We build sewer inspection vehicles and need a tethered pipe inspection crawler to fit to our own cable reel and surface control unit. Contractors lower it down a manhole on a hook, drive it along the sewer and look closely at joints, cracks and side connections. They then haul it back, often through silt and standing water.

The operator must see the whole pipe wall without stopping to unwind anything, and must see the cable behind when reversing. The view should come from the pipe's centreline in the common larger sizes. A crew on the street must be able to find the crawler with the usual 512 Hz locator. If it jams, the reel pulls it out by its cable. Cameras and running gear get knocked and worn, so a workshop should be able to change them quickly.

This is a premium product: a day lost on site costs our customers more than a modest saving on the purchase. We expect to take 300 a year.

| Subject | Target or limit |
|---|---|
| Smallest round pipe, fully equipped | 300 mm |
| Camera on the centreline | in 400 to 500 mm pipes |
| View away from straight ahead | at least 120° each way, at any roll angle |
| Length, cable unplugged | 450 mm at most |
| Mass | 16 kg at most |
| Speed | at least 20 m/min |
| Pull on wet concrete | at least 60 N |
| Recovery pull through the cable | 4.4 kN |
| Reel speed when hauling | up to 0.5 m/s |
| Protection | IP68, 5 m of water |
| Our cable | 300 m, 6 mm outside, aramid strength member, three pairs; power pair 21 ohm in all |
| Our supply | 144 V DC, floating |

---

**1. What the pipe and the cable demand**

Three cases size the crawler.
- **Driving:** at an expected 14 kg it weighs 137 N. A 60 N pull needs a friction coefficient of 60/137 = 0.44.
- **Recovery:** 4.4 kN runs through plug, hinge and body.
- **Landing:** I assume three times the weight on one wheel, 410 N.

**2. Four driven wheels, steered by running the sides apart**

Tracks would pack with silt, and steered axles need joints and room. I use four 150 mm wheels on a 160 mm wheelbase, which leaves 10 mm between them.

The treads are domed. In a 300 mm pipe they touch about 85 mm from the middle, on the dome; a cylindrical tyre would ride on its outer edge. Width is 204 mm.

**3. One motor a side, five gears under each cover**

The two motors lie end to end. Side by side they would need 52 mm of bay instead of 33 mm, and width is scarce.

Each 50 W motor has a 66:1 gearhead and a 2:1 bevel pair onto the middle axle. Five 40-tooth, module 1 gears then join the three axles, so both wheels of a side turn the same way. A chain would need a tensioner. The middle axle comes out through the cover, so a set of smaller wheels can use it.

- **Torque:** each side is rated at 7 N m. At a friction of 0.6 its tyres slip at 0.6 × 68.7 N × 0.075 m = 3.1 N m, so grip sets the pull and the turning, not the motor.
- **Speed:** 48 rpm gives 23 m/min.
- **Gear teeth:** if one wheel takes a whole side's torque, a tooth carries 7/0.020 = 350 N. The gears are case-hardened 16MnCr5.
- **Bevel pinion:** at mid-tooth it carries 3.5/0.0068 = 515 N, about 15.5 mm from the motor's face. Overhung, that would put about 380 MPa in the 6 mm shaft, so the motor bracket reaches over the pinion to a needle bearing at the shaft's tip.
- **Axles:** 12 mm, stainless 420, in two 6901 bearings. The landing case gives 410 N × 28 mm = 11.5 N m, under 100 MPa at the gear's key seat. The bearings' centres are only about 12.7 mm apart, so the outer one then sees 1.3 kN. The narrow body leaves little margin to their static rating of about 1.46 kN, on an assumed load; if a drop test dents the races, larger bearings are needed.

**4. A heavy body, a light lift**

Chassis, side and belly covers and wheel spacers are stainless 303. It machines well and needs no coating, and its mass gives grip. What rises is mainly aluminium 6061.

**5. Getting the camera to the centreline**

A fixed mast suits one pipe size. A plain arm tilts the camera as it rises. I use one arm with two parallel links that keep the carrier level.

The arm swings from 5° to 60° and raises the camera 129 mm. That centres it in pipes from about 370 to 615 mm. The links' tails meet the saddle at 61°, before the gas springs run out of stroke.

- **Load:** about 1.3 kg at the tip and 0.8 kg of arm, both estimates, need 2.2 + 0.7 = 2.9 N m at the bottom.
- **Help:** two 100 N gas springs act there on a 19.7 mm lever and give 3.9 N m.
- **Drive:** it is rated at 8 N m, so it lifts even with both springs dead.
- **Holding:** the single-start worm has a lead angle of atan(1/16) = 3.6°. It locks itself only while friction exceeds about 0.06, and there is no brake. If it creeps in a vibration test, the lift motor needs one.
- **Knocks:** a tolerance ring under the worm wheel slips at 12 N m, about 67 N at the arm's tip. The bronze teeth then carry 12/0.013 = 920 N. That is high for module 1 and needs a test, after the root stress is worked out; if that is too high, the ring must slip at less.

**6. Seeing the whole wall**

The camera rolls endlessly through a slip ring, and its head swings between two cheeks. One cheek alone would leave the head overhung.

| Axis | Needed | Rated |
|---|---|---|
| Roll | 0.06 N m (0.6 kg, 10 mm off axis) | 0.3 N m |
| Swing | 0.16 N m (0.6 kg at the head's 27 mm rim) | 0.4 N m |

Seal drag comes on top and must be measured. Hall sensors mark upright and straight ahead on the axes themselves, past the motors' slip clutches.

The auxiliary lamp rides on the carrier, so it rises with the camera. It also sets the lowest height, 236 mm. A second camera and lamp on the tail watch the cable.

**7. Carrying 4.4 kN through a hinge that also carries wires**

The aramid is potted in a cone that narrows towards the cable, so pulling wedges it tighter. The load then passes through coupling nut, socket and knuckle to a hollow hinge pin held in two cheeks.

- Nut on the plug's shoulder: 4,400 N / 47 mm² = 94 MPa.
- Pin in shear at its seal grooves: 2,200 N / 35.7 mm² = 62 MPa.
- Pin in bending: about 30 N m on the 90 mm³ left beside the wire hole, some 330 MPa. The seal groove 7.7 mm from the middle is weaker: about 23 N m on 51 mm³, some 450 MPa. Stainless 303 would yield, and so would annealed 420. Hardening isn't in the model yet; it must be specified, with the groove's notch worked out.

The pin steps from 12 to 10 mm so that no O-ring crosses a hole on its way in.

**8. Power, heat and water**

At 1.5 A the cable drops 31.5 V and about 113 V arrives. An isolated converter for 43 to 154 V makes 24 V from it. Gap pads lead the heat of converter and wheel drivers into the belly cover.

Hauled at 0.5 m/s, the motors run above their driven speed and can feed back more than 24 V. A chopper loads them with 15 ohm from 28 V on, which can absorb 28²/15 = 52 W. On the flat the tyres slip at 82 N. In a 300 mm pipe they wedge against the wall at asin(85/150) = 34.5° and slip at 82/cos 34.5° = 100 N, so hauling feeds in about 100 × 0.5 = 50 W, less the losses in gears and motors. This assumes a friction of 0.6; the resistance must suit the highest grip measured. One 50 W resistor would be too little: it carries that only while its case stays cool, and the stainless roof spreads heat poorly. So two of 30 ohm are screwed to the roof and wired in parallel. Each takes at most 28²/30 = 26 W, about half its rating.

The housings are filled with gas at 0.5 bar, which balances 5 m of water. The axles' double-lip seals are rated for 1 bar each way. The locating coil sits under an acetal cover, because metal would screen its field.

Leads to the lift run in a 4 mm hose between the rails. In the body, a nylon guard keeps the left motor's leads and the data bus out of the bevel gears.

**Making 300 a year**

- **Chassis, covers, arm, carrier, fork:** milled from solid. A casting would still need every bore and seal face machined, and could leak through pores.
- **Axles, pins, cones, worm:** turned; seal tracks and journals are ground where they need it.
- **Rails, links, bail, stud and motor plates:** laser cut, with fitted holes drilled, reamed or broached.
- **Tyres:** NBR moulded onto the hubs. At 1,200 a year they justify a mould.
- **Lead guard:** printed in PA12.
- **Bought:** motors, bearings, bevel gears, throated worm wheel, gas springs, slip ring, seals, converter, camera modules.

**Building and servicing**

1. Fit idler pins, bevel wheels, axles and idlers, then the side covers. Slide the covers' seals over sleeves, past the key seats.
2. Fit the motors on their brackets, then the hinge, rear camera, coil, front block and saddle.
3. Build the arm. The lift motor goes in first, then the worm wheel, and the worm is screwed in along it.
4. Lower the arm into place and bring the rails in from both sides.
5. Draw in the looms, fit the lamp, and close carrier and arm. Close the belly last, with the boards on its cover.
6. Fit camera, wheels and cable plug.

A wheel comes off with one M5 bolt. The camera comes off with one set screw and unplugs; it shares the body's gas, so vent that first and refill it afterwards.

**Check against the brief**

| Target | Verdict |
|---|---|
| 300 mm pipe | Met: 263 mm is the smallest circle round wheels and lowered lamp |
| Centreline, 400 to 500 mm | Met, at arm angles of about 10° to 30° |
| View 120° | Head travel met: 135° each way, with endless roll. Looking back and down, the crawler's own wheels and body hide part of the wall, which has to be viewed on the approach; whether that suffices is a question to the buyer |
| Length 450 mm | Met: 387 mm, lift lowered |
| Mass 16 kg | 14 kg expected; to be weighed |
| Speed 20 m/min | Met on the flat: 23 m/min. Open in a 300 mm pipe, where the tyres touch at a radius of 67.5 mm: 20.5 m/min rests on the motors' nominal speed. Measure it loaded; if short, the gearheads need a lower ratio |
| Pull 60 N | To be tested; 82 N at a friction of 0.6 |
| Recovery 4.4 kN | Not met yet: the nut's 94 MPa is well below the 240 MPa or so at which 303 yields, but the hinge pin needs its hardening specified; the whole path, with the potting, needs a pull test |
| Hauling at 0.5 m/s | Not met yet: two resistors share the up to 50 W of a 300 mm pipe, but it isn't shown that the stainless roof keeps them cool enough. The heat of both and the 24 V rail's peak must be measured over a full haul, 300/0.5 = 600 s, before release |
| IP68, 5 m | To be tested |
| 512 Hz locating | Coil fitted; range to be tested |
| Cable and supply | Met: 113 to 144 V at the converter |
| Premium cost | Not costed |

Trade-offs and open points:
- In a 300 mm pipe the camera sits about 40 mm above the centreline.
- The wheels have no holding brake; only the gearheads resist rolling. This stays open until the buyer names the steepest sewer; the motors may need brakes.
- With the lift lowered, the cable plug tips up 67.5°, not upright, so the crawler is lowered by its wire-rope bail.

design.py (build123d, millimetres) builds the pieces and their assembly, and ends with product, the parts list, where each made piece names the folder of its shop programs. Its other words: bodies: what moves as one, the first standing still; joins: how the copies of a body hold; joints: a tree, each at 0 in the pose drawn; stops: copies that meet at the end of a range; loops: pins that close a linkage; couples: gears, screws, belts and cables; rolls: how it runs on the floor; cables: drawn only; order: each copy with the way it comes from, and how far; show: about six seconds of the product at work; along: threaded on before the wire is fixed; yearly: how many are made in a year; spec: the ratings, loads, sizes and flows of such a product; drives: what moves each axis; tools: tool points with their payload. Part 1 of 4:

FILE: design.py
"""Tethered pipe inspection crawler with camera lift, pan-and-rotate camera and auxiliary lamp."""
import functools
import math
from contextlib import contextmanager

from build123d import *


X, Y, Z = Vector(1, 0, 0), Vector(0, 1, 0), Vector(0, 0, 1)
BOTH = (1, -1)


def corners(a, b):
    return [(i * a, j * b) for i in BOTH for j in BOTH]


def polar(r, degrees):
    return r * math.cos(math.radians(degrees)), r * math.sin(math.radians(degrees))


# ---- Threads and seals ----
COARSE = {1.6: 0.35, 2: 0.4, 2.5: 0.45, 3: 0.5, 4: 0.7, 5: 0.8, 6: 1}
CLEAR = {1.6: 1.8, 2: 2.2, 2.5: 2.7, 3: 3.2, 4: 4.3, 6: 6.4}
FACE_GROOVE = {1: (1.6, 0.78), 1.5: (2.1, 1.15)}  # cord: width, depth
SHAFT_GROOVE = {1: (1.3, 0.78), 1.5: (2, 1.15)}
PRESS = 0.03
SEAT = 0.01  # at a bearing's rings: tight in k5 and N7, free in H7
RUN = 0.05
END_FLOAT, LEAD_IN = 0.15, 0.4
SEAL_LEAD_IN = (0.7, 20)  # length and angle, ISO 3601-2

# ---- Body: origin on the middle axle, y forward ----
WHEEL_R = 75
BODY_X, BODY_Y, BODY_Z = 30, 106, 26  # half sizes
BAY_X, BAY_Y, BAY_R, ROOF = 16.5, 99, 6.5, 18  # motor bay
GEAR_TEETH = 40  # module 1
AXLES = (-2 * GEAR_TEETH, 0, 2 * GEAR_TEETH)
IDLERS = (-GEAR_TEETH, GEAR_TEETH)
GEAR_FLOOR, GEAR_ROOM, GEAR_IN, GEAR_OUT = 22.5, 21.6, 24.3, 29.5
INNER_BEARING, AXLE_D, AXLE_END = 17.5, 12, 55  # bearings 6901
COVER_X, RING_X, BOSS_X = 34, 35.5, 43.2
SEAL_X, SEAL_W, TRACK_D, STUB_D, STUB_END = 36.4, 6, AXLE_D - RUN, 11, 9.4
GEAR_KEY, WHEEL_KEY, BEVEL_KEY = (27, 4, 6, "B"), (49, 4, 10, "A"), (13.4, 4, 8, "B")  # DIN 6885: place, width, length, form
SIDE_SCREWS = [spot for y in (24, 64, 99) for spot in corners(y, 22)]
BELLY_SCREWS = corners(23.5, 18) + corners(23.5, 58) + corners(18.5, 101.5)
BELLY_T, BOARD_Z, BOARD_T = 3, -23, 1.6
HOT_SPOTS = [(4, 31), (4, 67)]  # the two wheel drivers
CONVERTER, CONVERTER_SIZE, HEAT_POST = (-3.2, -5), (22.8, 38.7, 7.2), (14, 28)  # on the main board, over a window
CONVERTER_PINS = [(x, -19.05, 1.8 if abs(x) > 8 else 1.2) for x in (-8.25, -2.75, 0, 2.75, 8.25)] + [(x, 19.05, 1.8) for x in (-8.25, -2.75, 2.75, 8.25)]  # DCM3623: place and hole
BRAKE_RESISTORS = [(9, -43), (9, -76)]  # under the roof, with their leads facing each other
BOARD_SIZE, BOARD_Y, BOARD_HOLES = (31, 92), 48, corners(11.5, 42)
PLUG_ROW = 11.5  # the main board's tall plugs stand beside the left motor
MAIN_PLUGS = {"tether": (PLUG_ROW, -29), "brake": (PLUG_ROW, -15), "rear camera": (PLUG_ROW, -7), "rear lamp": (PLUG_ROW, 0), "24 V": (-10, 34), "bus": (0, 42)}
DRIVE_PLUGS = {"24 V": (-8.7, -32), "bus": (0, -42), "lift": (0, 42), "locating coil": (11.5, 32),
               "left motor": (-11.5, -17), "left Halls": (-11.5, -4), "right Halls": (-11.5, 6), "right motor": (-11.5, 19)}
WIRE_PITCH = 4.6
GUARD_X, GUARD_Y, GUARD_TOP, GUARD_SKIRT, GUARD_WALL, GUARD_FOOT = 5.8, 17, -10, -14.5, 1, (29, 18)  # lead guard under the bevel gears
MOTOR_X, MOTOR_FACE, MOTOR_D, MOTOR_L, BRACKET_T = 3, 29, 26, 66, 5.5
MOTOR_SCREW, BRACKET_FOOT, BRACKET_WINGS, BRACKET_WEB = 10, -8, 11.7, 9.5
BRACKET_SCREWS = [(x, y - BRACKET_WINGS / 2) for x, y in corners(10.3, 2.95)]
NEEDLE, NOSE = (5, 9, 9), 18.6  # HK0509 beyond the pinion, and how far it stands from the motor
BEVEL_TEETH = (16, 32)  # module 1
SPACER_IN, HUB_IN, HUB_WEB, HUB_OUT = 36.5, 57, 65, 102
HUB_SCREWS = [polar(17, 45 + 90 * k) for k in range(4)]
LUGS = 14  # long ones; as many short ones stand between them
CROWN = ((75, 58.5), (75, 64), (67, 86), (41, 103))  # tread: radius, x
CARCASS = ((71.5, HUB_IN), (71.5, 64), (63.5, 84.3), (40, HUB_OUT))
HINGE = (-124, 4)
CHEEK_X, CHEEK_R, CHEEK_TOP, CHEEK_BEVEL, SLOT_X, SLOT_FRONT, KNUCKLE_Z = 28.5, 14, 22.7, 2.5, 10.3, -108, 11
CHEEK_EDGE = [(-96, 44, 4), (*HINGE, CHEEK_R), (-124, -36, 4), (-96, -36, 4)]  # the line that the cheeks' bevel follows
LOCK_X, LOCK_SEAT, PASSAGE_Y = 19.3, -134.5, -95.5
EYE_X, EYE_Z, EYE_FACE, EYE_R, BEZEL_T, WINDOW_T = 17.5, 33, -112, 10, 2, 1.5
REAR_LEAD, REAR_SCREWS, REAR_TOP = -97, [(x, -88) for x in (10, -10)], 40
REAR_SEAL = [(x, REAR_LEAD, 4.2) for x in (12.5, -12.5)]
SONDE_Y, SONDE_DECK, SONDE_ROOM, SONDE_TOP = 45, 30, 41, 44
SONDE_SCREWS = [(x, SONDE_Y + y) for x, y in corners(18.5, 20.5) + [(0, 27.5), (0, -27.5)]] + [(s * 18.5, -12) for s in BOTH]  # six stand round the seal
VALVE_Y, RELIEF_Y = -38, -74.5
PIN_D, PIN_STEP, PIN_END, WIRE_WAY = (12, 10), 5.6, 25.5, 5  # the hinge pin is stepped, so that no ring crosses a hole

# ---- Lift: the arm's origin is its lower pivot, y along the arm ----
PIVOT, LIFT_ANGLE, LIFT_RANGE = (-113, 60), 48, (-43, 13)
ARM_TIP = (177, 18)
RAIL_X, RAIL_T = 28.5, 4
LINK_X, LINK_T, LINK_OFFSET = 21.25, 4, (37, -12)
SPRING_FOOT, SPRING_HEAD = (PIVOT[0] + 17, PIVOT[1] - 11), (70.5, 32)
LINK_FOOT = (PIVOT[0] + LINK_OFFSET[0], PIVOT[1] + LINK_OFFSET[1])
STUD_COLLAR, STUD_PLATE_T, STUD_PLATE_SCREW = 3.15, 2, 7
SADDLE_Y, SADDLE_HALF, SADDLE_TOP, SADDLE_SCREW, SADDLE_RAIL = -59, 7, 41, 10, 34.5
TAIL_R, TAIL_DROP = 3, 16.5  # each link's tail meets the saddle at the top of the lift
BLOCK_Y, BLOCK_TOP, BLOCK_SCREW, BLOCK_RAIL = (84, 102), 64.5, (18.5, 97), [(88.5, 35), (88.5, 53)]
BLOCK_LEAD = (-9, 92, 54)
BAIL_SCREWS, BAIL_PLATE_T = [(2, 40), (36, 46)], 4
ARM_X, FOOT_X, TONGUE_X = 16, 17.5, 9.8
ARM_TOP, ARM_BELLY, ARM_END, ARM_HEEL, HEEL_TOP, CREASE, FOOT_STEP, ARM_BEVEL = 40, 8, 163, -16, 36, 20, 26, 4
BELLY_BEVEL_FROM = 46
LID_FROM, LID_SEAT, LID_SCREWS = 97, 35.5, [(x, y) for x in (11.2, -11.2) for y in (101.2, 159.5)]
LID_POCKET = [(5, 149.5, 5.5), (-5, 149.5, 5.5), (-5, 111.5, 5.5), (5, 111.5, 5.5)]
POCKET_FLOOR, HEAD_BOARD_Z, HEAD_BOARD_Y, HEAD_BOARD_SIZE, HEAD_BOARD_HOLES = 11.3, 14.3, 130.5, (20, 48), [(0, -8), (0, 19.5)]
HEAD_PLUGS = {"lift lead": (0, -19), "lift motor": (0, -13.6), "camera": (6.6, 0), "lamp": (6.6, 13)}
ARM_LEAD, TONGUE_BORE = 99, 10.5
WORM_Z, WORM_D, WHEEL_TEETH, WORM_PLAY = 21, 16, 26, 0.04  # module 1
WORM_TURN, WORM_SCREW = -(WHEEL_TEETH * (LIFT_ANGLE + 90) % 360), 12
WORM_BEARING = (8, 19, 6)  # angular contact, 719/8 AC
WORM_BEARINGS, LIFT_MOTOR_FACE, FLANGE_FROM, FLANGE_SCREW, LIFT_MOTOR_SCREW = (-18, 15), 27, 15, 23, 5.8
CAP_T, CAP_SCREWS = 2.5, [(s * x, z) for s in BOTH for x, z in ((14.2, WORM_Z), (11, 31))]
CONE_IN, CONE_FLANGE, CONE_SCREWS = 12, 19.5, [(-11.5, 13), (12.3, 12.3), (13, -11.5)]

# ---- Carrier and lamp: origin on the upper pivot ----
CAMERA_Z, CARRIER_X, CARRIER_R, CARRIER_REAR, CARRIER_FRONT, CARRIER_TOP, CARRIER_BEVEL = 3, 21.1, 30, -11.5, 50, 32, 6
RECESS, PLATE_X, PLATE_TOP, PLATE_SCREWS = 0.5, 15.5, 21, [(-3, 13.5), (19.5, 9.5), (19.5, -10)]
CARRIER_LEAD, CONTACT_Z, SOCKET_FLOOR, LOCK_Y = (17.5, -1.5), -6, 26.5, 43
SOCKET_D, SOCKET_STEP = (39, 38), 33.5  # the camera's ring passes the screw holes in the wider bore
KEY_ANGLE, KEY_Y, KEY_TIP = 45, -9, 21.5  # the camera's key enters 7.7 before its contacts
PLATE_SEAL = [(0, 0, 7.8), (*CARRIER_LEAD, 5)]
LAMP_Y, CUP_FLOOR, LAMP_Z, CUP_SCREWS, CLAMP_Z, CLAMP_TIP = 7, 35, 42, (0.5, 9.5), 38.5, 14.5
CUP_SEAL = [(0, 0.5, 4.8), (0, 17, 4.8)]
LAMP_X, LAMP_REAR, LAMP_FRONT, LAMP_TOP, LAMP_EYE, SCOOP = 29.5, -25, 28, 67.5, 53, (23, 6)

# ---- Camera: origin on its axis, at the carrier's front face ----
PLUG_REAR, PLUG_FLANGE, PLUG_FRONT, BARREL_FRONT, FORK_REAR = -23, 5, 6.5, 23.5, 24
BARREL_SCREWS = [polar(24.5, 45 + 90 * k) for k in range(4)]
PLATE_HOLES, PLATE_DOWELS, SMALL_MOTOR_SCREW = [(13, -4), (-13, -4)], [(13, 4), (-13, 4)], 4.5
DOWEL_FIT, DOWEL_SLOT = 2.03, 2.6  # one dowel places the motor plate; the other clocks it, in a slot along their line
FINE, PINION_TEETH, NECK_TEETH, SWING_TEETH = 0.5, 17, 28, 44  # module and teeth
ROLL_MOTOR_Z = FINE * (PINION_TEETH + NECK_TEETH) / 2
ROLL_BEARING, NECK_END, PINION_GAP, PINION_T = 15.5, 12.6, 3.3, 2.6
SWING_Y, SWING_MOTOR, SWING_FACE, FORK_LEAD = 74, (38.5, 9), 22.7, (35.5, -2)
FORK_X, FORK_GAP, FORK_Z, FORK_WEB, FORK_FLOOR, SWING_BEARING = 29.5, 18, 29, 46.5, 24, 20.5
IDLER_BOSS, IDLER_BOSS_D, IDLER_SEAT = 25.5, 8, 4.2  # the swing idler's dowel is pressed into a boss: its face, diameter, and how deep
TRUNNION_BORE, TRUNNION_MOUTH = 8.1, SWING_BEARING - 0.3  # the trunnions' O-rings run in it
CHEEK_SCREWS, CHEEK_COVER_T = [(29.5, 18.5), (29.5, -18.5), (58, 19.5), (58, -19.5), (96, 0)], 2
HEAD_X, HEAD_R, HEAD_FACE, HEAD_BEZEL_T, HEAD_SCREWS = 17.5, 27, 19, 2.5, corners(13.3, 13)
SWING_STOP, STOP_R = 137, 14  # a pin in the left cheek runs in a slot of the head
SWING_HOME, ROLL_HOME = 21, 4.7  # radii of the magnets that mark straight ahead and upright
RING_SEAT, RING_D, RING_BORE = 12.5, 25.6, 12.6  # LED ring


def idler_place():
    """The swing idler meshes with the pinion and with the gear on the swing axis."""
    a, b = FINE * (PINION_TEETH + SWING_TEETH) / 2, FINE * SWING_TEETH
    run, fall = SWING_Y - SWING_MOTOR[0], -SWING_MOTOR[1]
    c = math.hypot(run, fall)
    y, z = polar(a, math.degrees(math.atan2(fall, run) - math.acos((a * a + c * c - b * b) / (2 * a * c))))
    return SWING_MOTOR[0] + y, SWING_MOTOR[1] + z


SWING_IDLER = idler_place()
CHEEK_POCKET = [(SWING_Y, 0, 12.6), (SWING_MOTOR[0], SWING_MOTOR[1], 7.4), (SWING_MOTOR[0], -SWING_MOTOR[1], 7.4)]
BELLY_SEAL = [(i * (BAY_X - BAY_R), j * (BAY_Y - BAY_R), BAY_R + 2.3) for i, j in ((1, 1), (-1, 1), (-1, -1), (1, -1))]


def gear_seal():
    """The side cover's seal runs round the five gears, inside the screws."""
    r, dip = GEAR_ROOM + 2, 4
    rise = math.sqrt((r + dip) ** 2 - (GEAR_TEETH / 2) ** 2)
    lower = [c for k in range(-2, 2) for c in ((k * GEAR_TEETH, 0, r), ((k + 0.5) * GEAR_TEETH, -rise, -dip))]
    return lower + [(-y, -z, r) for y, z, r in lower]


# ---- Features ----
AXIS = {"X": X, "Y": Y, "Z": Z}
NOTED = []


def piece(make):
    """Builds a piece once, and keeps its turned section, holes and threads with it for the programs."""
    @functools.cache
    @functools.wraps(make)
    def built(*sizes):
        NOTED.append({"section": None, "holes": [], "leads": [], "threads": []})
        part = make(*sizes)
        part.features = NOTED.pop()
        return part
    return built


def plane(axis, at):
    """Sketches across X are drawn in (y, z), across Y in (x, z), across Z in (x, y)."""
    return {"X": Plane.YZ.offset(at), "Y": Plane.XZ.offset(-at), "Z": Plane.XY.offset(at)}[axis]


@contextmanager
def pad(axis, start, end, mode=Mode.ADD):
    """A sketch, extruded along an axis from start to end."""
    with BuildSketch() as sketch:
        yield
    extrude(plane(axis, start) * sketch.sketch, amount=abs(end - start), dir=AXIS[axis] * math.copysign(1, end - start), mode=mode)


def pocket(axis, start, end):
    return pad(axis, start, end, Mode.SUBTRACT)


def trim(axis):
    return pad(axis, -250, 250, Mode.INTERSECT)


def disc(d, *spots, mode=Mode.ADD):
    with Locations(*(spots or [(0, 0)])):
        Circle(d / 2, mode=mode)


def oblong(a0, a1, b0, b1, r=0):
    with Locations(((a0 + a1) / 2, (b0 + b1) / 2)):
        RectangleRounded(abs(a1 - a0), abs(b1 - b0), r) if r else Rectangle(abs(a1 - a0), abs(b1 - b0))


def belt_line(circles, grow=0):
    """The line that wraps circles (a, b, radius) anticlockwise; a negative radius is a hollow, 0 a sharp corner."""
    circles = [(Vector(a, b), r + grow) for a, b, r in circles]
    spans = []
    for (p, r), (q, s) in zip(circles, circles[1:] + circles[:1]):
        out = math.atan2((q - p).Y, (q - p).X) - math.acos((r - s) / (q - p).length)
        normal = Vector(math.cos(out), math.sin(out))
        spans.append((p + normal * r, q + normal * s, out))
    edges = []
    for (centre, r), before, (start, end, out) in zip(circles, spans[-1:] + spans, spans):
        if r:
            mid = before[2] + math.copysign(((out - before[2]) * math.copysign(1, r)) % math.tau / 2, r)
            edges.append(Edge.make_three_point_arc(before[1], centre + Vector(math.cos(mid), math.sin(mid)) * r, start))
        if (end - start).length > 1e-4:
            edges.append(Edge.make_line(start, end))
    return Wire(edges)


def belt(circles, grow=0, mode=Mode.ADD):
    add(Face(belt_line(circles, grow)), mode=mode)


def outline(points):
    """A face from corners (a, b); ((a, b), "arc") is a point on an arc between its neighbours."""
    edges, k, closed = [], 0, [*points, points[0]]
    while k < len(points):
        curved = closed[k + 1][1] == "arc"
        edges.append(Edge.make_three_point_arc(closed[k], closed[k + 1][0], closed[k + 2]) if curved else Edge.make_line(closed[k], closed[k + 1]))
        k += 1 + curved
    face = Face(Wire(edges))
    return face if face.normal_at().Z > 0 else -face


def spun(axis, points):
    radial = {"X": Y, "Y": Z, "Z": X}[axis]
    return Solid.revolve(Plane((0, 0, 0), radial, radial.cross(AXIS[axis])) * outline(points), 360, Axis((0, 0, 0), AXIS[axis]))


def turned(axis, points):
    """The half section (radius, place on the axis), revolved."""
    NOTED[-1]["section"] = (axis, outline(points))
    add(spun(axis, points))


def gland(r, middle, cord, way=1):
    """The corners of an O-ring groove in a shaft's section."""
    width, depth = SHAFT_GROOVE[cord]
    return [(r, middle - width / 2), (r - depth, middle - width / 2), (r - depth, middle + width / 2), (r, middle + width / 2)][::way]


def seal_groove(axis, face, way, circles, cord, grow=0):
    width, depth = FACE_GROOVE[cord]
    with pocket(axis, face, face - way * depth):
        for side, mode in ((1, Mode.ADD), (-1, Mode.SUBTRACT)):
            if len(circles) > 1:
                belt(circles, grow + side * width / 2, mode)
            else:
                disc(2 * circles[0][2] + side * width, circles[0][:2], mode=mode)


def at(point, way):
    """The place of a part whose z points that way."""
    return Plane(Vector(point), X if abs(way.X) < 0.9 else Y, way).location


def drill(points, way, d, depth, through=False, flat=False, point=140, **more):
    """Holes in a face that looks that way. more: sink (diameter of a 90 degree countersink), tap, pitch, thread (its depth), ream."""
    r, mouth = d / 2, []
    if "tap" in more:
        mouth = [(more["tap"] / 2, 0), (more["tap"] / 2, -more["thread"])] + [(r, -more["thread"])] * (more["thread"] < depth)
    elif "sink" in more:
        mouth = [(more["sink"] / 2, 0), (r, r - more["sink"] / 2)]
    wall = (mouth or [(r, 0)]) + [(r, -depth)] * (more.get("thread", 0) < depth)
    cutter = spun("Z", [(0, 0), *wall, (0, -depth - (0 if through or flat else r / math.tan(math.radians(point / 2))))])
    add([at(p, way) * cutter for p in points], mode=Mode.SUBTRACT)
    NOTED[-1]["holes"] += [dict(at=tuple(p), way=tuple(way), d=d, depth=depth, through=through, flat=flat, **more) for p in points]


def tapped(points, way, size, depth, through=False, pitch=None, flat=False):
    pitch = pitch or COARSE[size]
    drill(points, way, round(size - pitch, 2), depth + (0 if through else round(1.5 * pitch + 0.15, 1)), through, flat, tap=size, pitch=pitch, thread=depth)
    for p in points:
        thread(False, size, pitch, p, Vector(p) - way * depth)


def clearance(points, way, size, depth, sunk=False):
    drill(points, way, CLEAR[size], depth, True, **({"sink": 2.24 * size} if sunk else {}))


def reamed(points, way, d, depth):
    drill(points, way, d, depth, True, ream=True)


def dowel_holes(points, way, d, depth, tight, **more):
    drill(points, way, round(d + (-0.02 if tight else 0.03), 2), depth, ream=True, **more)


def lead_in(points, way, d, length=LEAD_IN, angle=45):
    """The chamfer that guides a bearing or a seal into a bore, at that angle to the axis."""
    slope = math.tan(math.radians(angle))
    cutter = spun("Z", [(0, 0), (d / 2 + length * slope, 0), (d / 2 - 0.1 * slope, -length - 0.1), (0, -length - 0.1)])
    add([at(p, way) * cutter for p in points], mode=Mode.SUBTRACT)
    NOTED[-1]["leads"] += [dict(at=tuple(p), way=tuple(way), d=d, length=length, angle=angle) for p in points]


def seat(points, way, d, depth):
    """A bored seat with a flat shoulder."""
    drill(points, way, d, depth, flat=True, bore=True)
    lead_in(points, way, d)


def thread(male, d, pitch, start, end):
    NOTED[-1]["threads"].append({"male": male, "d": d, "pitch": pitch, "from": list(Vector(start)), "to": list(Vector(end))})


def bevel_edge(part, axis, place, size, longer=0):
    """Chamfers the outer edge of the faces that lie at that place on the axis."""
    faces = [f for f in part.faces().filter_by(Axis((0, 0, 0), AXIS[axis])) if abs(f.center().dot(AXIS[axis]) - place) < 1e-4]
    chamfer([e for f in faces if f.area > longer for e in f.outer_wire().edges()], size)


def flank(module, teeth, play):
    """Radius and half angle along an involute tooth of 20 degrees, from root to tip."""
    r = module * teeth / 2
    base, root, tip = r * math.cos(math.radians(20)), r - 1.25 * module, r + module
    roll = lambda q: math.tan(math.acos(min(base / q, 1))) - math.acos(min(base / q, 1))
    low = max(base, root)
    return [(q, math.degrees((math.pi * module / 2 - play) / (2 * r) + roll(r) - roll(q))) for q in (root, low, (low + tip) / 2, tip)]


def gear_face(module, teeth, play):
    root, low, mid, tip = flank(module, teeth, play)
    points = []
    for k in range(teeth):
        spot = lambda level, side: polar(level[0], 360 * k / teeth + side * level[1])
        under = low[0] > root[0]
        points += [spot(root, -1)] * under + [spot(low, -1), (spot(mid, -1), "arc"), spot(tip, -1), spot(tip, 1), (spot(mid, 1), "arc"), spot(low, 1)] + [spot(root, 1)] * under
    return outline(points)


def gear_teeth(axis, start, end, module, teeth, play):
    """Cuts the gaps between the teeth out of a turned blank; the first tooth stands on the next axis."""
    with pocket(axis, start, end):
        disc(module * (teeth + 6))
        add(gear_face(module, teeth, play), rotation=90 * (axis == "Y"), mode=Mode.SUBTRACT)
    NOTED[-1]["teeth"] = {"axis": axis, "module": module, "teeth": teeth, "from": start, "to": end, "backlash": play}


KEY_DEPTH = {4: (2.5, 1.8)}  # DIN 6885: in the shaft, in the hub


def keyseat(d, place, width, length, form, side=1):
    with pocket("Y", side * (d / 2 - KEY_DEPTH[width][0]), side * d), Locations((place, 0)):
        SlotOverall(length + width * (form == "B"), width - 0.02)  # P9


def keyway(d, width, start, end, twin=False):
    reach = d / 2 + KEY_DEPTH[width][1]
    with pocket("X", start, end):
        oblong(-reach * twin, reach, -width / 2, width / 2)
    section = {"type": "rect", "w": 2 * reach, "h": width} if twin else {"type": "keyway", "w": width, "to": reach}
    NOTED[-1]["broached"] = {"axis": "X", "centre": [0, 0, 0], "from": start, "to": end, "section": section}


def flatted_hole(axis, start, end, centre, d, low, high):
    """A broached hole for a shaft with flats at low and high across the sketch."""
    with pocket(axis, start, end), Locations(centre):
        Circle(d / 2)
        with Locations((0, (low + high) / 2)):
            Rectangle(2 * d, high - low, mode=Mode.INTERSECT)
    first, last = (math.degrees(math.asin(max(-1, min(1, 2 * z / d)))) for z in (low, high))
    right = [polar(d / 2, first + (last - first) * k / 24) for k in range(25)]
    rim = right + [(-a, b) for a, b in right[::-1] if a > 1e-6]
    NOTED[-1]["broached"] = {"axis": axis, "centre": list(plane(axis, 0).from_local_coords(centre)), "from": start, "to": end, "section": {"type": "polygon", "outline": [[round(a, 3), round(b, 3)] for a, b in rim]}}


def on_x(x, spots):
    return [(x, y, z) for y, z in spots]


def on_y(y, spots):
    return [(x, y, z) for x, z in spots]


def on_z(z, spots):
    return [(x, y, z) for x, y in spots]


# ---- Body ----
BRACKET_SPOTS = [(s * (MOTOR_X + x), s * (MOTOR_FACE + y)) for s in BOTH for x, y in BRACKET_SCREWS]
SADDLE_SPOTS = [(s * SADDLE_SCREW, SADDLE_Y) for s in BOTH]
BLOCK_SPOTS = [(s * BLOCK_SCREW[0], BLOCK_SCREW[1]) for s in BOTH]
SADDLE_DOWELS, BLOCK_DOWELS = ([(s * 19, y) for s in BOTH] for y in (SADDLE_Y, BLOCK_Y[0] + 5))
CONVERTER_SPOT = (CONVERTER[0], CONVERTER[1] - BOARD_Y)
BOARD_SPOTS = [(x, y + s * BOARD_Y) for s in BOTH for x, y in BOARD_HOLES]
GUARD_SPOTS = [(x, y) for x, y in BOARD_SPOTS if abs(y) < GUARD_Y]


@piece
def make_chassis():
    with BuildPart() as bevelled:
        with pad("X", -CHEEK_X, CHEEK_X):
            belt(CHEEK_EDGE, 0.02)
        for s in BOTH:
            bevel_edge(bevelled, "X", s * CHEEK_X, CHEEK_BEVEL)
    with BuildPart() as p:
        with pad("X", -CHEEK_X, CHEEK_X):
            belt([(-BODY_Y, CHEEK_TOP, 0), (-114, CHEEK_TOP, 0), (*HINGE, CHEEK_R), (-122, -17, 3), (-BODY_Y, -BODY_Z, 0)])
        add(bevelled.part, mode=Mode.INTERSECT)
        with pad("Z", -BODY_Z, BODY_Z):
            Rectangle(2 * BODY_X, 2 * BODY_Y)
        with pocket("Z", HINGE[1] - KNUCKLE_Z, BODY_Z):  # the knuckle rests on this floor
            oblong(-SLOT_X, SLOT_X, SLOT_FRONT, -150, 5.3)
        with pocket("Z", -BODY_Z, ROOF):
            RectangleRounded(2 * BAY_X, 2 * BAY_Y, BAY_R)
        seal_groove("Z", -BODY_Z, -1, BELLY_SEAL, 1.5)
        for s in BOTH:
            with pocket("X", s * GEAR_FLOOR, s * BODY_X):
                disc(2 * GEAR_ROOM, *[(y, 0) for y in AXLES + IDLERS])
            seal_groove("X", s * BODY_X, s, gear_seal(), 1.5)
            seat([(s * GEAR_FLOOR, y, 0) for y in AXLES], X * s, 24 + SEAT, GEAR_FLOOR - INNER_BEARING)
            with pocket("X", s * BAY_X, s * INNER_BEARING):
                disc(20, *[(y, 0) for y in AXLES])
            reamed([(s * GEAR_FLOOR, y, 0) for y in IDLERS], X * s, 6, GEAR_FLOOR - BAY_X)
            tapped(on_x(s * BODY_X, SIDE_SCREWS), X * s, 3, 5)
        reamed([(-CHEEK_X, *HINGE)], -X, PIN_D[0], CHEEK_X - SLOT_X)
        drill([(SLOT_X, *HINGE)], -X, PIN_D[1], PIN_END + 0.3 - SLOT_X, flat=True, ream=True)  # blind
        with pocket("X", SLOT_X, PIN_END + 0.9):
            disc(PIN_D[1] - 0.2, HINGE)
        for x, d in zip((-CHEEK_X, SLOT_X), PIN_D):
            lead_in([(x, *HINGE)], -X, d)
        drill([(LOCK_X, HINGE[0] - CHEEK_R, HINGE[1])], -Y, 10, LOCK_SEAT - HINGE[0] + CHEEK_R, flat=True)
        tapped([(LOCK_X, LOCK_SEAT, HINGE[1])], -Y, 6, HINGE[0] - LOCK_SEAT - 2, True)
        drill([(LOCK_X, HINGE[0], HINGE[1])], -Y, WIRE_WAY, PASSAGE_Y - HINGE[0])  # way of the tether's cores
        drill([(GEAR_FLOOR, PASSAGE_Y, HINGE[1])], X, 6.5, 11.5, True)
        tapped(on_z(-BODY_Z, BELLY_SCREWS), -Z, 3, 6)
        tapped(on_z(ROOF, [*BRACKET_SPOTS, *BRAKE_RESISTORS]), -Z, 3, 5)
        tapped(on_z(BODY_Z, REAR_SCREWS + SONDE_SCREWS), Z, 3, 5)
        tapped(on_z(BODY_Z, SADDLE_SPOTS + BLOCK_SPOTS), Z, 4, 5.1)
        dowel_holes(on_z(BODY_Z, SADDLE_DOWELS + BLOCK_DOWELS), Z, 3, 4, True, point=118)
        tapped([(0, y, BODY_Z) for y in (VALVE_Y, RELIEF_Y)], Z, 8, BODY_Z - ROOF, True, 1)
        drill(on_z(BODY_Z, [(0, REAR_LEAD + 0.5), (0, SONDE_Y)]), Z, 4, BODY_Z - ROOF, True)
        drill([(*BLOCK_LEAD[:2], BODY_Z)], Z, 7, BODY_Z - ROOF, True)
    return p.part


@piece
def make_side_cover():
    axles = [(y, 0) for y in AXLES]
    with BuildPart() as p:
        with pad("X", BODY_X, COVER_X):
            RectangleRounded(2 * BODY_Y, 2 * BODY_Z, 4)
        bevel_edge(p, "X", COVER_X, 0.5)
        with pad("X", COVER_X, RING_X):
            disc(45, *axles)
        with pad("X", RING_X, BOSS_X):
            disc(30, *axles)
        shoulder = BODY_X + 6 + END_FLOAT
        seat(on_x(BODY_X, axles), -X, 24 + SEAT, shoulder - BODY_X)
        seat(on_x(shoulder, axles), -X, 22, SEAL_X + SEAL_W - shoulder)
        drill(on_x(BOSS_X, axles), X, AXLE_D + 0.5, BOSS_X - SEAL_X - SEAL_W, True)  # this lip keeps the seal in and the grit out
        with pocket("X", BODY_X, BODY_X + 2.6):  # the idler pins locate the cover
            disc(6.05, *[(y, 0) for y in IDLERS])
        clearance(on_x(COVER_X, SIDE_SCREWS), X, 3, COVER_X - BODY_X, True)
    return p.part


@piece
def make_belly_cover():
    with BuildPart() as p:
        with pad("Z", -BODY_Z - BELLY_T, -BODY_Z):
            RectangleRounded(2 * BODY_X - 4, 2 * BODY_Y, 4)
        bevel_edge(p, "Z", -BODY_Z - BELLY_T, 0.5)
        with pad("Z", -BODY_Z, BOARD_Z):
            disc(5.5, *BOARD_SPOTS)
        with pad("Z", -BODY_Z, BOARD_Z + BOARD_T - 1), Locations(CONVERTER_SPOT):
            RectangleRounded(*HEAT_POST, 1)
        tapped(on_z(BOARD_Z, BOARD_SPOTS), Z, 2.5, 4.1)
        clearance(on_z(-BODY_Z - BELLY_T, BELLY_SCREWS), -Z, 3, BELLY_T, True)
    return p.part


@piece
def make_lead_guard():
    """A tunnel that keeps the left motor's leads and the bus out of the bevel gears. Its feet lie under the four inner board screws."""
    floor, leg, inside = BOARD_Z + BOARD_T, GUARD_FOOT[1] / 2, GUARD_X - GUARD_WALL
    with BuildPart() as p:
        with pad("Z", floor, floor + GUARD_WALL):
            RectangleRounded(*GUARD_FOOT, 3)
            disc(2.9, *GUARD_SPOTS, mode=Mode.SUBTRACT)
        with pad("X", -GUARD_X, GUARD_X):
            oblong(-leg, leg, floor, GUARD_TOP)
            oblong(-GUARD_Y, GUARD_Y, GUARD_SKIRT, GUARD_TOP)
        fillet(p.edges().filter_by(Axis.Y).group_by(Axis.Z)[-1], 2 * GUARD_WALL)
        with pocket("Y", -GUARD_Y, GUARD_Y):
            oblong(-inside, inside, BOARD_Z, GUARD_TOP - GUARD_WALL, GUARD_WALL)
    return p.part


def axle(inner_end):
    """The outer bearing passes freely over the wheel's seat and the seal's track."""
    r, track, journal_end = (AXLE_D + SEAT) / 2, TRACK_D / 2, BODY_X + 6 + END_FLOAT
    turned("X", [*inner_end, (r, INNER_BEARING + 0.4), (r, INNER_BEARING + 6), (7.3, INNER_BEARING + 6), (7.3, GEAR_IN), (r, GEAR_IN), (r, journal_end), (track, SEAL_X), (track, AXLE_END - 1), (track - 0.5, AXLE_END), (0, AXLE_END)])
    tapped([(AXLE_END, 0, 0)], X, 5, 9.5)
    keyseat(AXLE_D, *GEAR_KEY)
    keyseat(AXLE_D, *WHEEL_KEY)


@piece
def make_axle():
    with BuildPart() as p:
        axle([(0, INNER_BEARING), (AXLE_D / 2 - 0.4, INNER_BEARING)])
    return p.part


@piece
def make_drive_axle():
    with BuildPart() as p:
        r = STUB_D / 2
        axle([(0, STUB_END), (r - 0.4, STUB_END), (r, STUB_END + 0.4), (r, INNER_BEARING)])
        keyseat(AXLE_D, *GEAR_KEY, -1)  # a whole side's torque passes here, so each hub has two keys
        for s in BOTH:
            keyseat(STUB_D, *BEVEL_KEY, s)
    return p.part


@piece
def make_axle_gear():
    r, tip = (AXLE_D + RUN) / 2, GEAR_TEETH / 2 + 1
    with BuildPart() as p:
        turned("X", [(r, GEAR_IN + 0.3), (r + 0.3, GEAR_IN), (tip, GEAR_IN), (tip, GEAR_OUT), (8.3, GEAR_OUT), (7.7, BODY_X), (r, BODY_X)])
        gear_teeth("X", GEAR_IN, GEAR_OUT, 1, GEAR_TEETH, 0.08)
        keyway(AXLE_D, GEAR_KEY[1], GEAR_IN, BODY_X, twin=True)
    return p.part


@piece
def make_idler_gear():
    r, tip = (19 - SEAT) / 2, GEAR_TEETH / 2 + 1
    with BuildPart() as p:
        turned("X", [(r, GEAR_IN), (tip, GEAR_IN), (tip, GEAR_OUT), (r + 0.3, GEAR_OUT), (r, GEAR_OUT - 0.3)])
        gear_teeth("X", GEAR_IN, GEAR_OUT, 1, GEAR_TEETH, 0.08)
    return p.part


@piece
def make_idler_pin():
    tight = 3 + PRESS / 2
    with BuildPart() as p:
        turned("X", [(0, 17), (2.7, 17), (tight, 17.6), (tight, GEAR_FLOOR), (4.3, GEAR_FLOOR), (4.3, GEAR_OUT - 6), (3, GEAR_OUT - 6), (3, 31.8), (2.6, 32.2), (0, 32.2)])
    return p.part


@piece
def make_motor_bracket():  # origin on the motor's face
    """It butts on the bay's wall and roof, and reaches over the pinion to a bearing at the shaft's tip."""
    side, tip = BAY_X - MOTOR_X - 0.5, -NOSE - NEEDLE[2]
    with BuildPart() as p:
        with pad("Y", -BRACKET_WINGS, 0):
            half = [(4.2, -12.5, 0.8), (6.6, BRACKET_FOOT - 1.6, -1.6), (side, BRACKET_FOOT + 0.5, 0.5), (side, ROOF - 0.5, 0.5)]
            belt(half + [(-x, z, r) for x, z, r in half[::-1]])
        with pad("Y", tip, -BRACKET_WINGS):
            belt([(0, 0, 5.8), (9.7, 5.25, -5.2), (4.5, ROOF, 0), (-5.8, ROOF, 0)])
        with pocket("Z", -ROOF, BRACKET_WEB):
            oblong(-7.1, 7.1, -NOSE, -BRACKET_T, 3.1)
            oblong(-BAY_X, BAY_X, -NOSE, -BRACKET_WINGS)
        seat([(0, 0, 0)], Y, 14 + SEAT, BRACKET_T + 3.1)
        reamed([(0, -NOSE, 0)], Y, NEEDLE[1] - PRESS, NEEDLE[2])
        lead_in([(0, tip, 0)], -Y, NEEDLE[1] - PRESS)
        clearance([(0, 0, s * MOTOR_SCREW) for s in BOTH], Y, 3, BRACKET_T)
        drill([(0, tip, MOTOR_SCREW)], -Y, 6, -tip - BRACKET_T, flat=True)
        clearance(on_z(BRACKET_FOOT, BRACKET_SCREWS), -Z, 3, ROOF - BRACKET_FOOT)
    return p.part


@piece
def make_spacer():
    r, floor = (TRACK_D + RUN) / 2, BOSS_X + 0.6
    with BuildPart() as p:
        turned("X", [(15.6, SPACER_IN), (21.7, SPACER_IN), (22.5, SPACER_IN + 0.8), (22.5, HUB_IN), (r, HUB_IN), (r, floor + 0.5), (r + 0.5, floor), (15.6, floor)])
        keyway(AXLE_D, WHEEL_KEY[1], floor, HUB_IN)
        tapped(on_x(HUB_IN, HUB_SCREWS), X, 4, 7.5)
    return p.part


HUB_OUTSIDE = [(56, HUB_IN), (56, 60), (62, 60), (62, 66), ((55, 83), "arc"), (38, 97), (38, HUB_OUT)]


@piece
def make_hub():
    r = TRACK_D / 2 - 0.01
    with BuildPart() as p:
        turned("X", [(2.65, AXLE_END), (r - 0.4, AXLE_END), (r, AXLE_END + 0.4), (r, HUB_IN), *HUB_OUTSIDE, (33, HUB_OUT), (31, HUB_OUT - 2), (24, HUB_WEB), (2.65, HUB_WEB)])
        clearance(on_x(HUB_WEB, HUB_SCREWS), X, 4, HUB_WEB - HUB_IN)
    return p.part


def dome(curve):
    heel, shoulder, mid, rim = curve
    return spun("X", [(30, heel[1]), heel, shoulder, (mid, "arc"), rim, (30, rim[1])])


@piece
def make_tyre():
    with BuildPart() as lugs:
        with pad("X", CROWN[0][1], CROWN[-1][1]), PolarLocations(0, LUGS):
            Polygon((77, 3.9), (68, 3.9), (46, 1.6), (46, -1.6), (68, -3.9), (77, -3.9), align=None)
        with pad("X", CROWN[0][1], 75), PolarLocations(71, LUGS, 180 / LUGS):
            Rectangle(12, 7.6)
        add(dome(CROWN), mode=Mode.INTERSECT)
    with BuildPart() as p:
        add(dome(CARCASS))
        add(lugs.part)
        stud = Pos(85, 62, 0) * Rot(0, 0, -38) * spun("Y", [(0, -1), (3.2, -1), (2.2, 3.6), (0, 3.6)])
        add([Rot(360 * (k + 0.5) / LUGS, 0, 0) * stud for k in range(LUGS)])
        add(spun("X", [(0, HUB_IN), *HUB_OUTSIDE, (0, HUB_OUT)]), mode=Mode.SUBTRACT)
    return p.part


SONDE_SEAL = [(0, SONDE_Y, 20.75)]


@piece
def make_sonde_cover():
    with BuildPart() as p:
        with pad("Z", BODY_Z, SONDE_DECK):
            oblong(-24, 24, -20, 80, 5)
        with pad("Z", SONDE_DECK, SONDE_TOP):
            disc(46, (0, SONDE_Y))
        bevel_edge(p, "Z", SONDE_TOP, 2)
        drill([(0, SONDE_Y, SONDE_TOP)], Z, 8, 0.6, flat=True)
        with pocket("Z", BODY_Z, SONDE_ROOM):
            disc(36, (0, SONDE_Y))
        seal_groove("Z", BODY_Z, -1, SONDE_SEAL, 1.5)
        clearance(on_z(SONDE_DECK, SONDE_SCREWS), Z, 3, SONDE_DECK - BODY_Z, True)
    return p.part


def eye_seats(face, way, z, bore, depth):
    """Two seats for a window with a lamp or camera behind it, and the bezel's screw between them."""
    eyes = [(s * EYE_X, z) for s in BOTH]
    for d, deep in ((17.1, WINDOW_T + 0.1), (15, 5)):
        with pocket("Y", face, face - way * deep):
            disc(d, *eyes)
    drill(on_y(face - way * 5, eyes), Y * way, bore, depth - 5, flat=True)
    tapped([(0, face, z)], Y * way, 3, 5)


@piece
def make_rear_housing():
    with BuildPart() as p:
        with pad("Y", EYE_FACE, -BODY_Y), Locations((0, EYE_Z)):
            SlotCenterToCenter(2 * EYE_X, 2 * EYE_R)
        with pad("Z", BODY_Z, REAR_TOP):
            oblong(-26, 26, -BODY_Y, -83)
        with pocket("Z", BODY_Z, REAR_TOP):  # room for the links' tails
            for s in BOTH:
                oblong(s * 20.5, s * 40, -90.5, -70)
        with pocket("Z", BODY_Z, EYE_Z - 2), Locations((0, REAR_LEAD)):
            SlotOverall(30, 5.2)
        eye_seats(EYE_FACE, -1, EYE_Z, 11, 18)
        seal_groove("Z", BODY_Z, -1, REAR_SEAL, 1)
        clearance(on_z(REAR_TOP, REAR_SCREWS), Z, 3, REAR_TOP - BODY_Z, True)
    return p.part


@piece
def make_bezel():
    with BuildPart() as p:
        with pad("Z", 0, BEZEL_T):
            SlotCenterToCenter(2 * EYE_X, 2 * EYE_R)
        bevel_edge(p, "Z", BEZEL_T, 0.6)
        with pocket("Z", 0, BEZEL_T):
            disc(15.5, (EYE_X, 0), (-EYE_X, 0))
        clearance([(0, 0, BEZEL_T)], Z, 3, BEZEL_T, True)
    return p.part


# ---- Tether hinge and plug: origin on the hinge, the plug along -y ----
KNUCKLE_FACE, SOCKET_END, PLUG_END, SLEEVE_END = -21, -46, -136, -270
HEX_AF, HEX_END, NUT_END, NUT_FLATS, NUT_AF, BAND = 24.5, -36, -61, -54, 23, (-70, -88)
WAIST = (-101, -110)
KEY_FLOOR = 5.85
PIN_SEALS, PIN_MOUTH = (-7.7, 7.7, 13), Vector(0, *polar(1, 150))
INSERT_SEAT, PLUG_NOSE, TETHER_KEY, NUT_THREAD = -28.5, -29.7, -37, -40.5  # the key enters 8.3 from home, the nut 5.5, the pins 2.8
POTTING_CONE = [(5, -38.7), (3.5, -57)]  # the aramid wedges in this cone


@piece
def make_knuckle():
    with BuildPart() as p:
        with pad("X", -10, 10):
            belt([(0, 0, 10.7), (-3, KNUCKLE_Z, 0), (-15, KNUCKLE_Z, 0), (-15, -KNUCKLE_Z, 0), (-3, -KNUCKLE_Z, 0)])
        with pad("Y", -14.5, KNUCKLE_FACE):
            RectangleRounded(25, 25, 4)
        bevel_edge(p, "Y", KNUCKLE_FACE, 0.6)
        reamed([(-10, 0, 0)], -X, PIN_D[1], 20)
        seat([(-10, 0, 0)], -X, PIN_D[0], 10 + PIN_STEP)
        lead_in([(PIN_STEP, 0, 0)], -X, PIN_D[1])
        tapped([(0, KNUCKLE_FACE, 0)], -Y, 16, 9.2, pitch=1, flat=True)
        drill([(0, KNUCKLE_FACE, 0)], -Y, 11, -KNUCKLE_FACE - 1, flat=True)
    return p.part


@piece
def make_hinge_pin():
    (large, small), step = ((d - RUN) / 2 for d in PIN_D), PIN_STEP - 0.5
    with BuildPart() as p:
        turned("X", [(0, -CHEEK_X - 1), (6.6, -CHEEK_X - 1), (7, -CHEEK_X - 0.6), (7, -CHEEK_X), (large, -CHEEK_X), *gland(large, PIN_SEALS[0], 1), (large, step - 1), (small, step),
                     *[c for x in PIN_SEALS[1:] for c in gland(small, x, 1)], (small, PIN_END - 0.8), (small - 0.4, PIN_END), (0, PIN_END)])
        drill([(PIN_END, 0, 0)], X, WIRE_WAY, PIN_END + 2)
        drill([(LOCK_X, -PIN_D[1] / 2, 0)], -Y, WIRE_WAY, PIN_D[1], True)
        drill([(LOCK_X, PIN_D[1] / 2, 0)], Y, WIRE_WAY + 1.5, 4, point=118)  # it eases the wires' bend
        drill([PIN_MOUTH * PIN_D[0] / 2], PIN_MOUTH, WIRE_WAY + 0.5, PIN_D[0] / 2, True)
    return p.part


@piece
def make_lock_plug():  # its tip holds the hinge pin
    with BuildPart() as p:
        turned("Z", [(0, 2.8), (4.2, 2.8), (4.8, 2.2), (4.8, 0), (2.3, 0), (2.3, -1.6), (3, -1.6), (3, -4.6), (2.3, -5.3), (2.3, -7.5), (0, -7.5)])
        thread(True, 6, 1, (0, 0, -1.6), (0, 0, -5.3))
        with pocket("Z", 1.4, 2.8):
            Rectangle(12, 1.6)
    return p.part


@piece
def make_tether_socket():
    r = HEX_AF / math.sqrt(3)
    nuts = [c for a, b in ((KNUCKLE_FACE, -28), (-29.1, HEX_END)) for c in ((12, a), (r, a - 1.2), (r, b + 1.2), (12, b))]
    with BuildPart() as p:
        turned("Y", [(5, -13.5), (7.3, -13.5), (8, -14.2), (8, -19), (7.2, -19), (7.2, KNUCKLE_FACE), *nuts, (10.2, HEX_END), (10.2, -38), (11, -38), (11, SOCKET_END + 0.7), (10.3, SOCKET_END), (7.5, SOCKET_END), (7, SOCKET_END + 1), (7, INSERT_SEAT), (5, INSERT_SEAT)])
        thread(True, 16, 1, (0, -13.5, 0), (0, -19, 0))
        thread(True, 22, 1, (0, -38, 0), (0, SOCKET_END, 0))
        with trim("Y"):
            RegularPolygon(HEX_AF / 2, 6, major_radius=False, rotation=90)
        reamed([(0, TETHER_KEY, -10.2)], -Z, 2, 3.5)
    return p.part


@piece
def make_coupling_nut():
    with BuildPart() as p:
        turned("Y", [(11, NUT_THREAD), (11.15, NUT_THREAD), (11.15, -37), (12.1, -37), (12.5, -37.4), (12.5, NUT_END + 1.2), (11.3, NUT_END), (9.6, NUT_END), (9.6, -50), (11.15, -50), (11.15, -47.5), (11, -47.5)])
        thread(False, 22, 1, (0, NUT_THREAD, 0), (0, -47.5, 0))
        with pocket("Y", NUT_FLATS, NUT_END):
            disc(30)
            RegularPolygon(NUT_AF / 2, 6, major_radius=False, mode=Mode.SUBTRACT)
    return p.part


@piece
def make_plug_body():
    r = 7 - RUN / 2
    with BuildPart() as p:
        turned("Y", [(5, PLUG_NOSE), (r - 0.4, PLUG_NOSE), (r, PLUG_NOSE - 0.8), *gland(r, -42.5, 1, -1), (r, SOCKET_END), (10.35, SOCKET_END), (10.35, -50), (9.5, -50), (9.5, BAND[1]), (7.3, -97), (7.3, WAIST[0]),
                     (5.3, WAIST[0] - 2), (5.3, WAIST[1] + 2), (6.25, WAIST[1]), (6.25, PLUG_END + 0.5), (5.75, PLUG_END), (5, PLUG_END), (5, -116), (POTTING_CONE[1][0], -116), *POTTING_CONE[::-1]])
        with pocket("Z", -KEY_FLOOR, -r), Locations((0, PLUG_NOSE)):
            SlotCenterToCenter(2 * (PLUG_NOSE - TETHER_KEY) + 1, 2.1, rotation=90)
    return p.part


# ---- Lift ----
SHAFT_AF = 7
RAIL_SCREWS = [(SADDLE_Y, SADDLE_RAIL), *BLOCK_RAIL]


@piece
def make_rail():
    with BuildPart() as p:
        with pad("X", 0, RAIL_T):
            belt([(*PIVOT, 9.5), (-90, 31, 3), (BLOCK_Y[1] - 2, 30, 2), (BLOCK_Y[1] - 2, 59, 2), (-80, 81, -20)])
            disc(4.3, *RAIL_SCREWS, mode=Mode.SUBTRACT)
        drill([(RAIL_T, *PIVOT)], X, SHAFT_AF, RAIL_T, True)
        flatted_hole("X", 0, RAIL_T, PIVOT, 10 + RUN, -(SHAFT_AF + RUN) / 2, (SHAFT_AF + RUN) / 2)
        drill(on_x(RAIL_T, [SPRING_FOOT, LINK_FOOT]), X, 4.1, RAIL_T, True)
        tapped(on_x(RAIL_T, BAIL_SCREWS), X, 4, RAIL_T, True)
    return p.part


@piece
def make_bail_plate():
    with BuildPart() as p:
        with pad("X", 0, BAIL_PLATE_T):
            belt([(0, 34, 5), (50, 37, 4), (50, 52, 4), (2, 55, 6)])
            disc(4.3, *BAIL_SCREWS, mode=Mode.SUBTRACT)
    return p.part


@piece
def make_saddle():
    with BuildPart() as p:
        with pad("Z", BODY_Z, SADDLE_TOP):
            oblong(-RAIL_X, RAIL_X, SADDLE_Y - SADDLE_HALF, SADDLE_Y + SADDLE_HALF, 1)
        dowel_holes(on_z(BODY_Z, SADDLE_DOWELS), -Z, 3, 4.3, False)
        drill(on_z(SADDLE_TOP, SADDLE_SPOTS), Z, 7.5, 3, flat=True)
        clearance(on_z(SADDLE_TOP, SADDLE_SPOTS), Z, 4, SADDLE_TOP - BODY_Z)
        for s in BOTH:
            tapped([(s * RAIL_X, SADDLE_Y, SADDLE_RAIL)], X * s, 4, 9.5)
    return p.part


BLOCK_SEAL = [(*BLOCK_LEAD[:2], 5.5)]


@piece
def make_front_block():
    x, y, z = BLOCK_LEAD
    with BuildPart() as p:
        with pad("Z", BODY_Z, BLOCK_TOP):
            oblong(-RAIL_X, RAIL_X, *BLOCK_Y, 1.5)
        bevel_edge(p, "Z", BLOCK_TOP, 0.6)
        drill(on_z(BLOCK_TOP, BLOCK_SPOTS), Z, 7.5, BLOCK_TOP - BODY_Z - 31, flat=True)
        clearance(on_z(BLOCK_TOP, BLOCK_SPOTS), Z, 4, BLOCK_TOP - BODY_Z)
        drill([(x, y, BODY_Z)], -Z, 7, z - BODY_Z + 2)
        tapped([(x, BLOCK_Y[0], z)], -Y, 8, 6.5, pitch=1, flat=True)
        seal_groove("Z", BODY_Z, -1, BLOCK_SEAL, 1)
        dowel_holes(on_z(BODY_Z, BLOCK_DOWELS), -Z, 3, 4.3, False)
        for s in BOTH:
            tapped(on_x(s * RAIL_X, BLOCK_RAIL), X * s, 4, 9.5)
    return p.part

def arm_section(top):
    """Across the arm: a flat top between two bevels."""
    flat = ARM_X - ARM_BEVEL
    return [(flat, top), (-flat, top), (-flat - 7, top - 7), (-flat - 7, -20), (flat + 7, -20), (flat + 7, top - 7)]


STUD_PLATE_SPOTS = [(SPRING_HEAD[0] + k * STUD_PLATE_SCREW, SPRING_HEAD[1]) for k in BOTH]
HEAD_BOARD_SPOTS = [(x, HEAD_BOARD_Y + y) for x, y in HEAD_BOARD_HOLES]


@piece
def make_arm():
    with BuildPart() as p:
        with pad("X", -FOOT_X, FOOT_X):
            belt([(ARM_END, 45, 0), (ARM_HEEL, 45, 0), (ARM_HEEL, -5, 0), (0, 0, 16.7), (13, -11.5, 5), (37, ARM_BELLY - 8.5, -8.5), (ARM_END, ARM_BELLY, 0)])
        for s in BOTH:
            with pocket("X", s * ARM_X, s * FOOT_X):
                oblong(FOOT_STEP, ARM_END, -20, 45)
        with pad("X", -TONGUE_X, TONGUE_X):
            belt([(*ARM_TIP, 10), (ARM_END, ARM_TIP[1] + 10, 0), (ARM_END, ARM_BELLY, 0)])
        stations = ((ARM_HEEL, HEEL_TOP), (CREASE, ARM_TOP), (200, ARM_TOP))
        loft([plane("Y", y) * outline(arm_section(top)) for y, top in stations], ruled=True, mode=Mode.INTERSECT)
        for s in BOTH:  # the belly's bevels run out before the foot
            x = s * (ARM_X - ARM_BEVEL - 1)
            with pocket("Y", BELLY_BEVEL_FROM, ARM_END):
                add(outline([(x, ARM_BELLY - 1), (x + s * 6, ARM_BELLY - 1), (x + s * 6, ARM_BELLY + 5)]))
            add(Pos(x, BELLY_BEVEL_FROM, ARM_BELLY - 1) * spun("X", [(0, 0), (6, s * 6), (0, s * 6)]), mode=Mode.SUBTRACT)
        with pocket("Z", LID_SEAT, ARM_TOP):
            oblong(-20, 20, LID_FROM, ARM_END)
        with pocket("Z", POCKET_FLOOR, LID_SEAT):
            belt(LID_POCKET)
        with pad("Z", POCKET_FLOOR, HEAD_BOARD_Z):
            front = HEAD_BOARD_SPOTS[1][1]  # this boss is blended into the wall
            oblong(-2.5, 2.5, front, front + 6)
            oblong(-5.6, 5.6, front + 1.9, front + 6)
            disc(6.2, *[(s * 5.6, front + 1.9) for s in BOTH], mode=Mode.SUBTRACT)
            disc(5, *HEAD_BOARD_SPOTS)
        seal_groove("Z", LID_SEAT, 1, LID_POCKET, 1, 1.8)
        tapped(on_z(LID_SEAT, LID_SCREWS), Z, 2.5, 5)
        tapped(on_z(HEAD_BOARD_Z, HEAD_BOARD_SPOTS), Z, 2, 4.1)
        tapped([(0, ARM_LEAD, ARM_BELLY)], -Z, 8, 8.6, True, 1)
        heel = [(0, ARM_HEEL, WORM_Z)]
        seat(heel, -Y, 23, LIFT_MOTOR_FACE - ARM_HEEL)  # worm and motor flange
        drill(heel, -Y, 21, 102)  # lift motor
        drill(heel, -Y, 12, 124, True)  # its leads
        tapped(on_y(ARM_HEEL, CAP_SCREWS), -Y, 2.5, 6.3)
        seat([(FOOT_X, 0, 0)], X, 29, 2 * FOOT_X)
        lead_in([(-FOOT_X, 0, 0)], -X, 29)
        reamed([(TONGUE_X, *ARM_TIP)], X, TONGUE_BORE, 2 * TONGUE_X)
        lead_in([(-TONGUE_X, *ARM_TIP)], -X, TONGUE_BORE)
        drill([(0, ARM_TIP[0] + 10, ARM_TIP[1])], Y, WIRE_WAY, 33, True)
        tapped([(0, ARM_TIP[0] + 10, ARM_TIP[1])], Y, 6, 6, True)
        tapped([(-FOOT_X, WORM_SCREW, WORM_Z)], -X, 4, 7, True)  # the key reaches the worm's set screw through it
        tapped([(FOOT_X, FLANGE_SCREW, WORM_Z)], X, 4, 7, True)
        for s in BOTH:
            tapped(on_x(s * FOOT_X, CONE_SCREWS), X * s, 2, 4.7)
            tapped([(s * ARM_X, *SPRING_HEAD)], X * s, 4, 7.1)
            tapped(on_x(s * ARM_X, STUD_PLATE_SPOTS), X * s, 2, 4.7)
    return p.part


@piece
def make_arm_cover():
    with BuildPart() as p:
        with pad("Z", LID_SEAT, ARM_TOP):
            oblong(-ARM_X, ARM_X, LID_FROM + 0.2, ARM_END)
        with trim("Y"):
            add(outline(arm_section(ARM_TOP)))
        drill(on_z(ARM_TOP, LID_SCREWS), Z, 5, 2.5, flat=True)
        clearance(on_z(ARM_TOP, LID_SCREWS), Z, 2.5, ARM_TOP - LID_SEAT)
    return p.part


CAP_SEAL, WORM_SEAT = -14, (WORM_BEARING[1] - SEAT) / 2


@piece
def make_arm_cap():  # origin on the worm's axis
    r, face, flat, top = 11.5 - RUN / 2, ARM_HEEL - CAP_T, ARM_X - ARM_BEVEL, HEEL_TOP - WORM_Z
    inner = WORM_BEARINGS[0] + WORM_BEARING[2]
    with BuildPart() as p:
        turned("Y", [(0, face - 3), (8.8, face - 3), (9.3, face - 2), ((10.1, face - 0.8), "arc"), (11.3, face), (32, face), (32, ARM_HEEL), (r, ARM_HEEL), *gland(r, CAP_SEAL, 1), (r, inner - 0.6), (r - 0.4, inner),
                     (WORM_SEAT + 0.3, inner), (WORM_SEAT, inner - 0.3), (WORM_SEAT, WORM_BEARINGS[0]), (7.8, WORM_BEARINGS[0]), (7.8, WORM_BEARINGS[0] - 1), (0, WORM_BEARINGS[0] - 1)])
        with trim("Y"):
            low = -5 - WORM_Z
            add(outline([(flat, top), (-flat, top), (-FOOT_X, top + flat - FOOT_X), (-FOOT_X, low), (FOOT_X, low), (FOOT_X, top + flat - FOOT_X)]))
        clearance([(x, face, z - WORM_Z) for x, z in CAP_SCREWS], -Y, 2.5, CAP_T, True)
    return p.part


CONE_SEAL, SHAFT_SEAL, CONE_SEAT = 15, 24, (19 - SEAT) / 2  # bearings 6800


@piece
def make_cone():
    r, tip = 14.5 - RUN / 2, RAIL_X - 0.5
    with BuildPart() as p:
        turned("X", [(9.8, CONE_IN), (r - 0.4, CONE_IN), (r, CONE_IN + 0.8), *gland(r, CONE_SEAL, 1), (r, FOOT_X), (21.5, FOOT_X), (21.5, CONE_FLANGE), (14, CONE_FLANGE), (9, tip), (5.05, tip),
                     (5.05, CONE_IN + 6), (5.5, CONE_IN + 5.5), (8, CONE_IN + 5.5), (8, CONE_IN + 5), (CONE_SEAT, CONE_IN + 5), (CONE_SEAT, CONE_IN + 0.3)])
        with trim("X"):
            belt([(0, 0, 15.8), (*CONE_SCREWS[2], 3.4), (*CONE_SCREWS[1], 3.6), (*CONE_SCREWS[0], 3.4)])
        clearance(on_x(CONE_FLANGE, CONE_SCREWS), X, 2, CONE_FLANGE - FOOT_X, True)
    return p.part


CLUTCH_D, CLUTCH_GROOVE, CLUTCH_WIDTH, CLUTCH_HUB = 16, 14.5, 14, 10  # a tolerance ring that slips when the camera is knocked


@piece
def make_lift_shaft():
    end = RAIL_X + RAIL_T - 0.2
    land, groove, shoulder = (CLUTCH_D - RUN) / 2, CLUTCH_WIDTH / 2 + 0.1, CONE_IN - END_FLOAT / 2
    half = [(CLUTCH_GROOVE / 2, groove), (land, groove), (land, CLUTCH_HUB - 0.5), (land - 0.5, CLUTCH_HUB), (6.3, CLUTCH_HUB), (6.3, shoulder), (5, shoulder), *gland(5, SHAFT_SEAL, 1), (5, end - 0.5), (4.5, end), (0, end)]
    with BuildPart() as p:
        turned("X", [(r, -x) for r, x in half[::-1]] + half)
        for s in BOTH:
            tapped([(s * end, 0, 0)], X * s, 4, 8.2)
            with pocket("X", s * RAIL_X, s * end), Locations((0, SHAFT_AF / 2 + 2), (0, -SHAFT_AF / 2 - 2)):
                Rectangle(12, 4)
    return p.part


WORM_HALF, WORM_JOURNAL = 6, WORM_BEARING[0] - SEAT / 2
WORM_SCREW_WAY = (-X).rotate(Axis.Y, -WORM_TURN)


def worm_gap(r):
    """Half the width of the worm's groove at that radius."""
    return math.pi / 4 + (r - WORM_D / 2) * math.tan(math.radians(20)) + 0.005
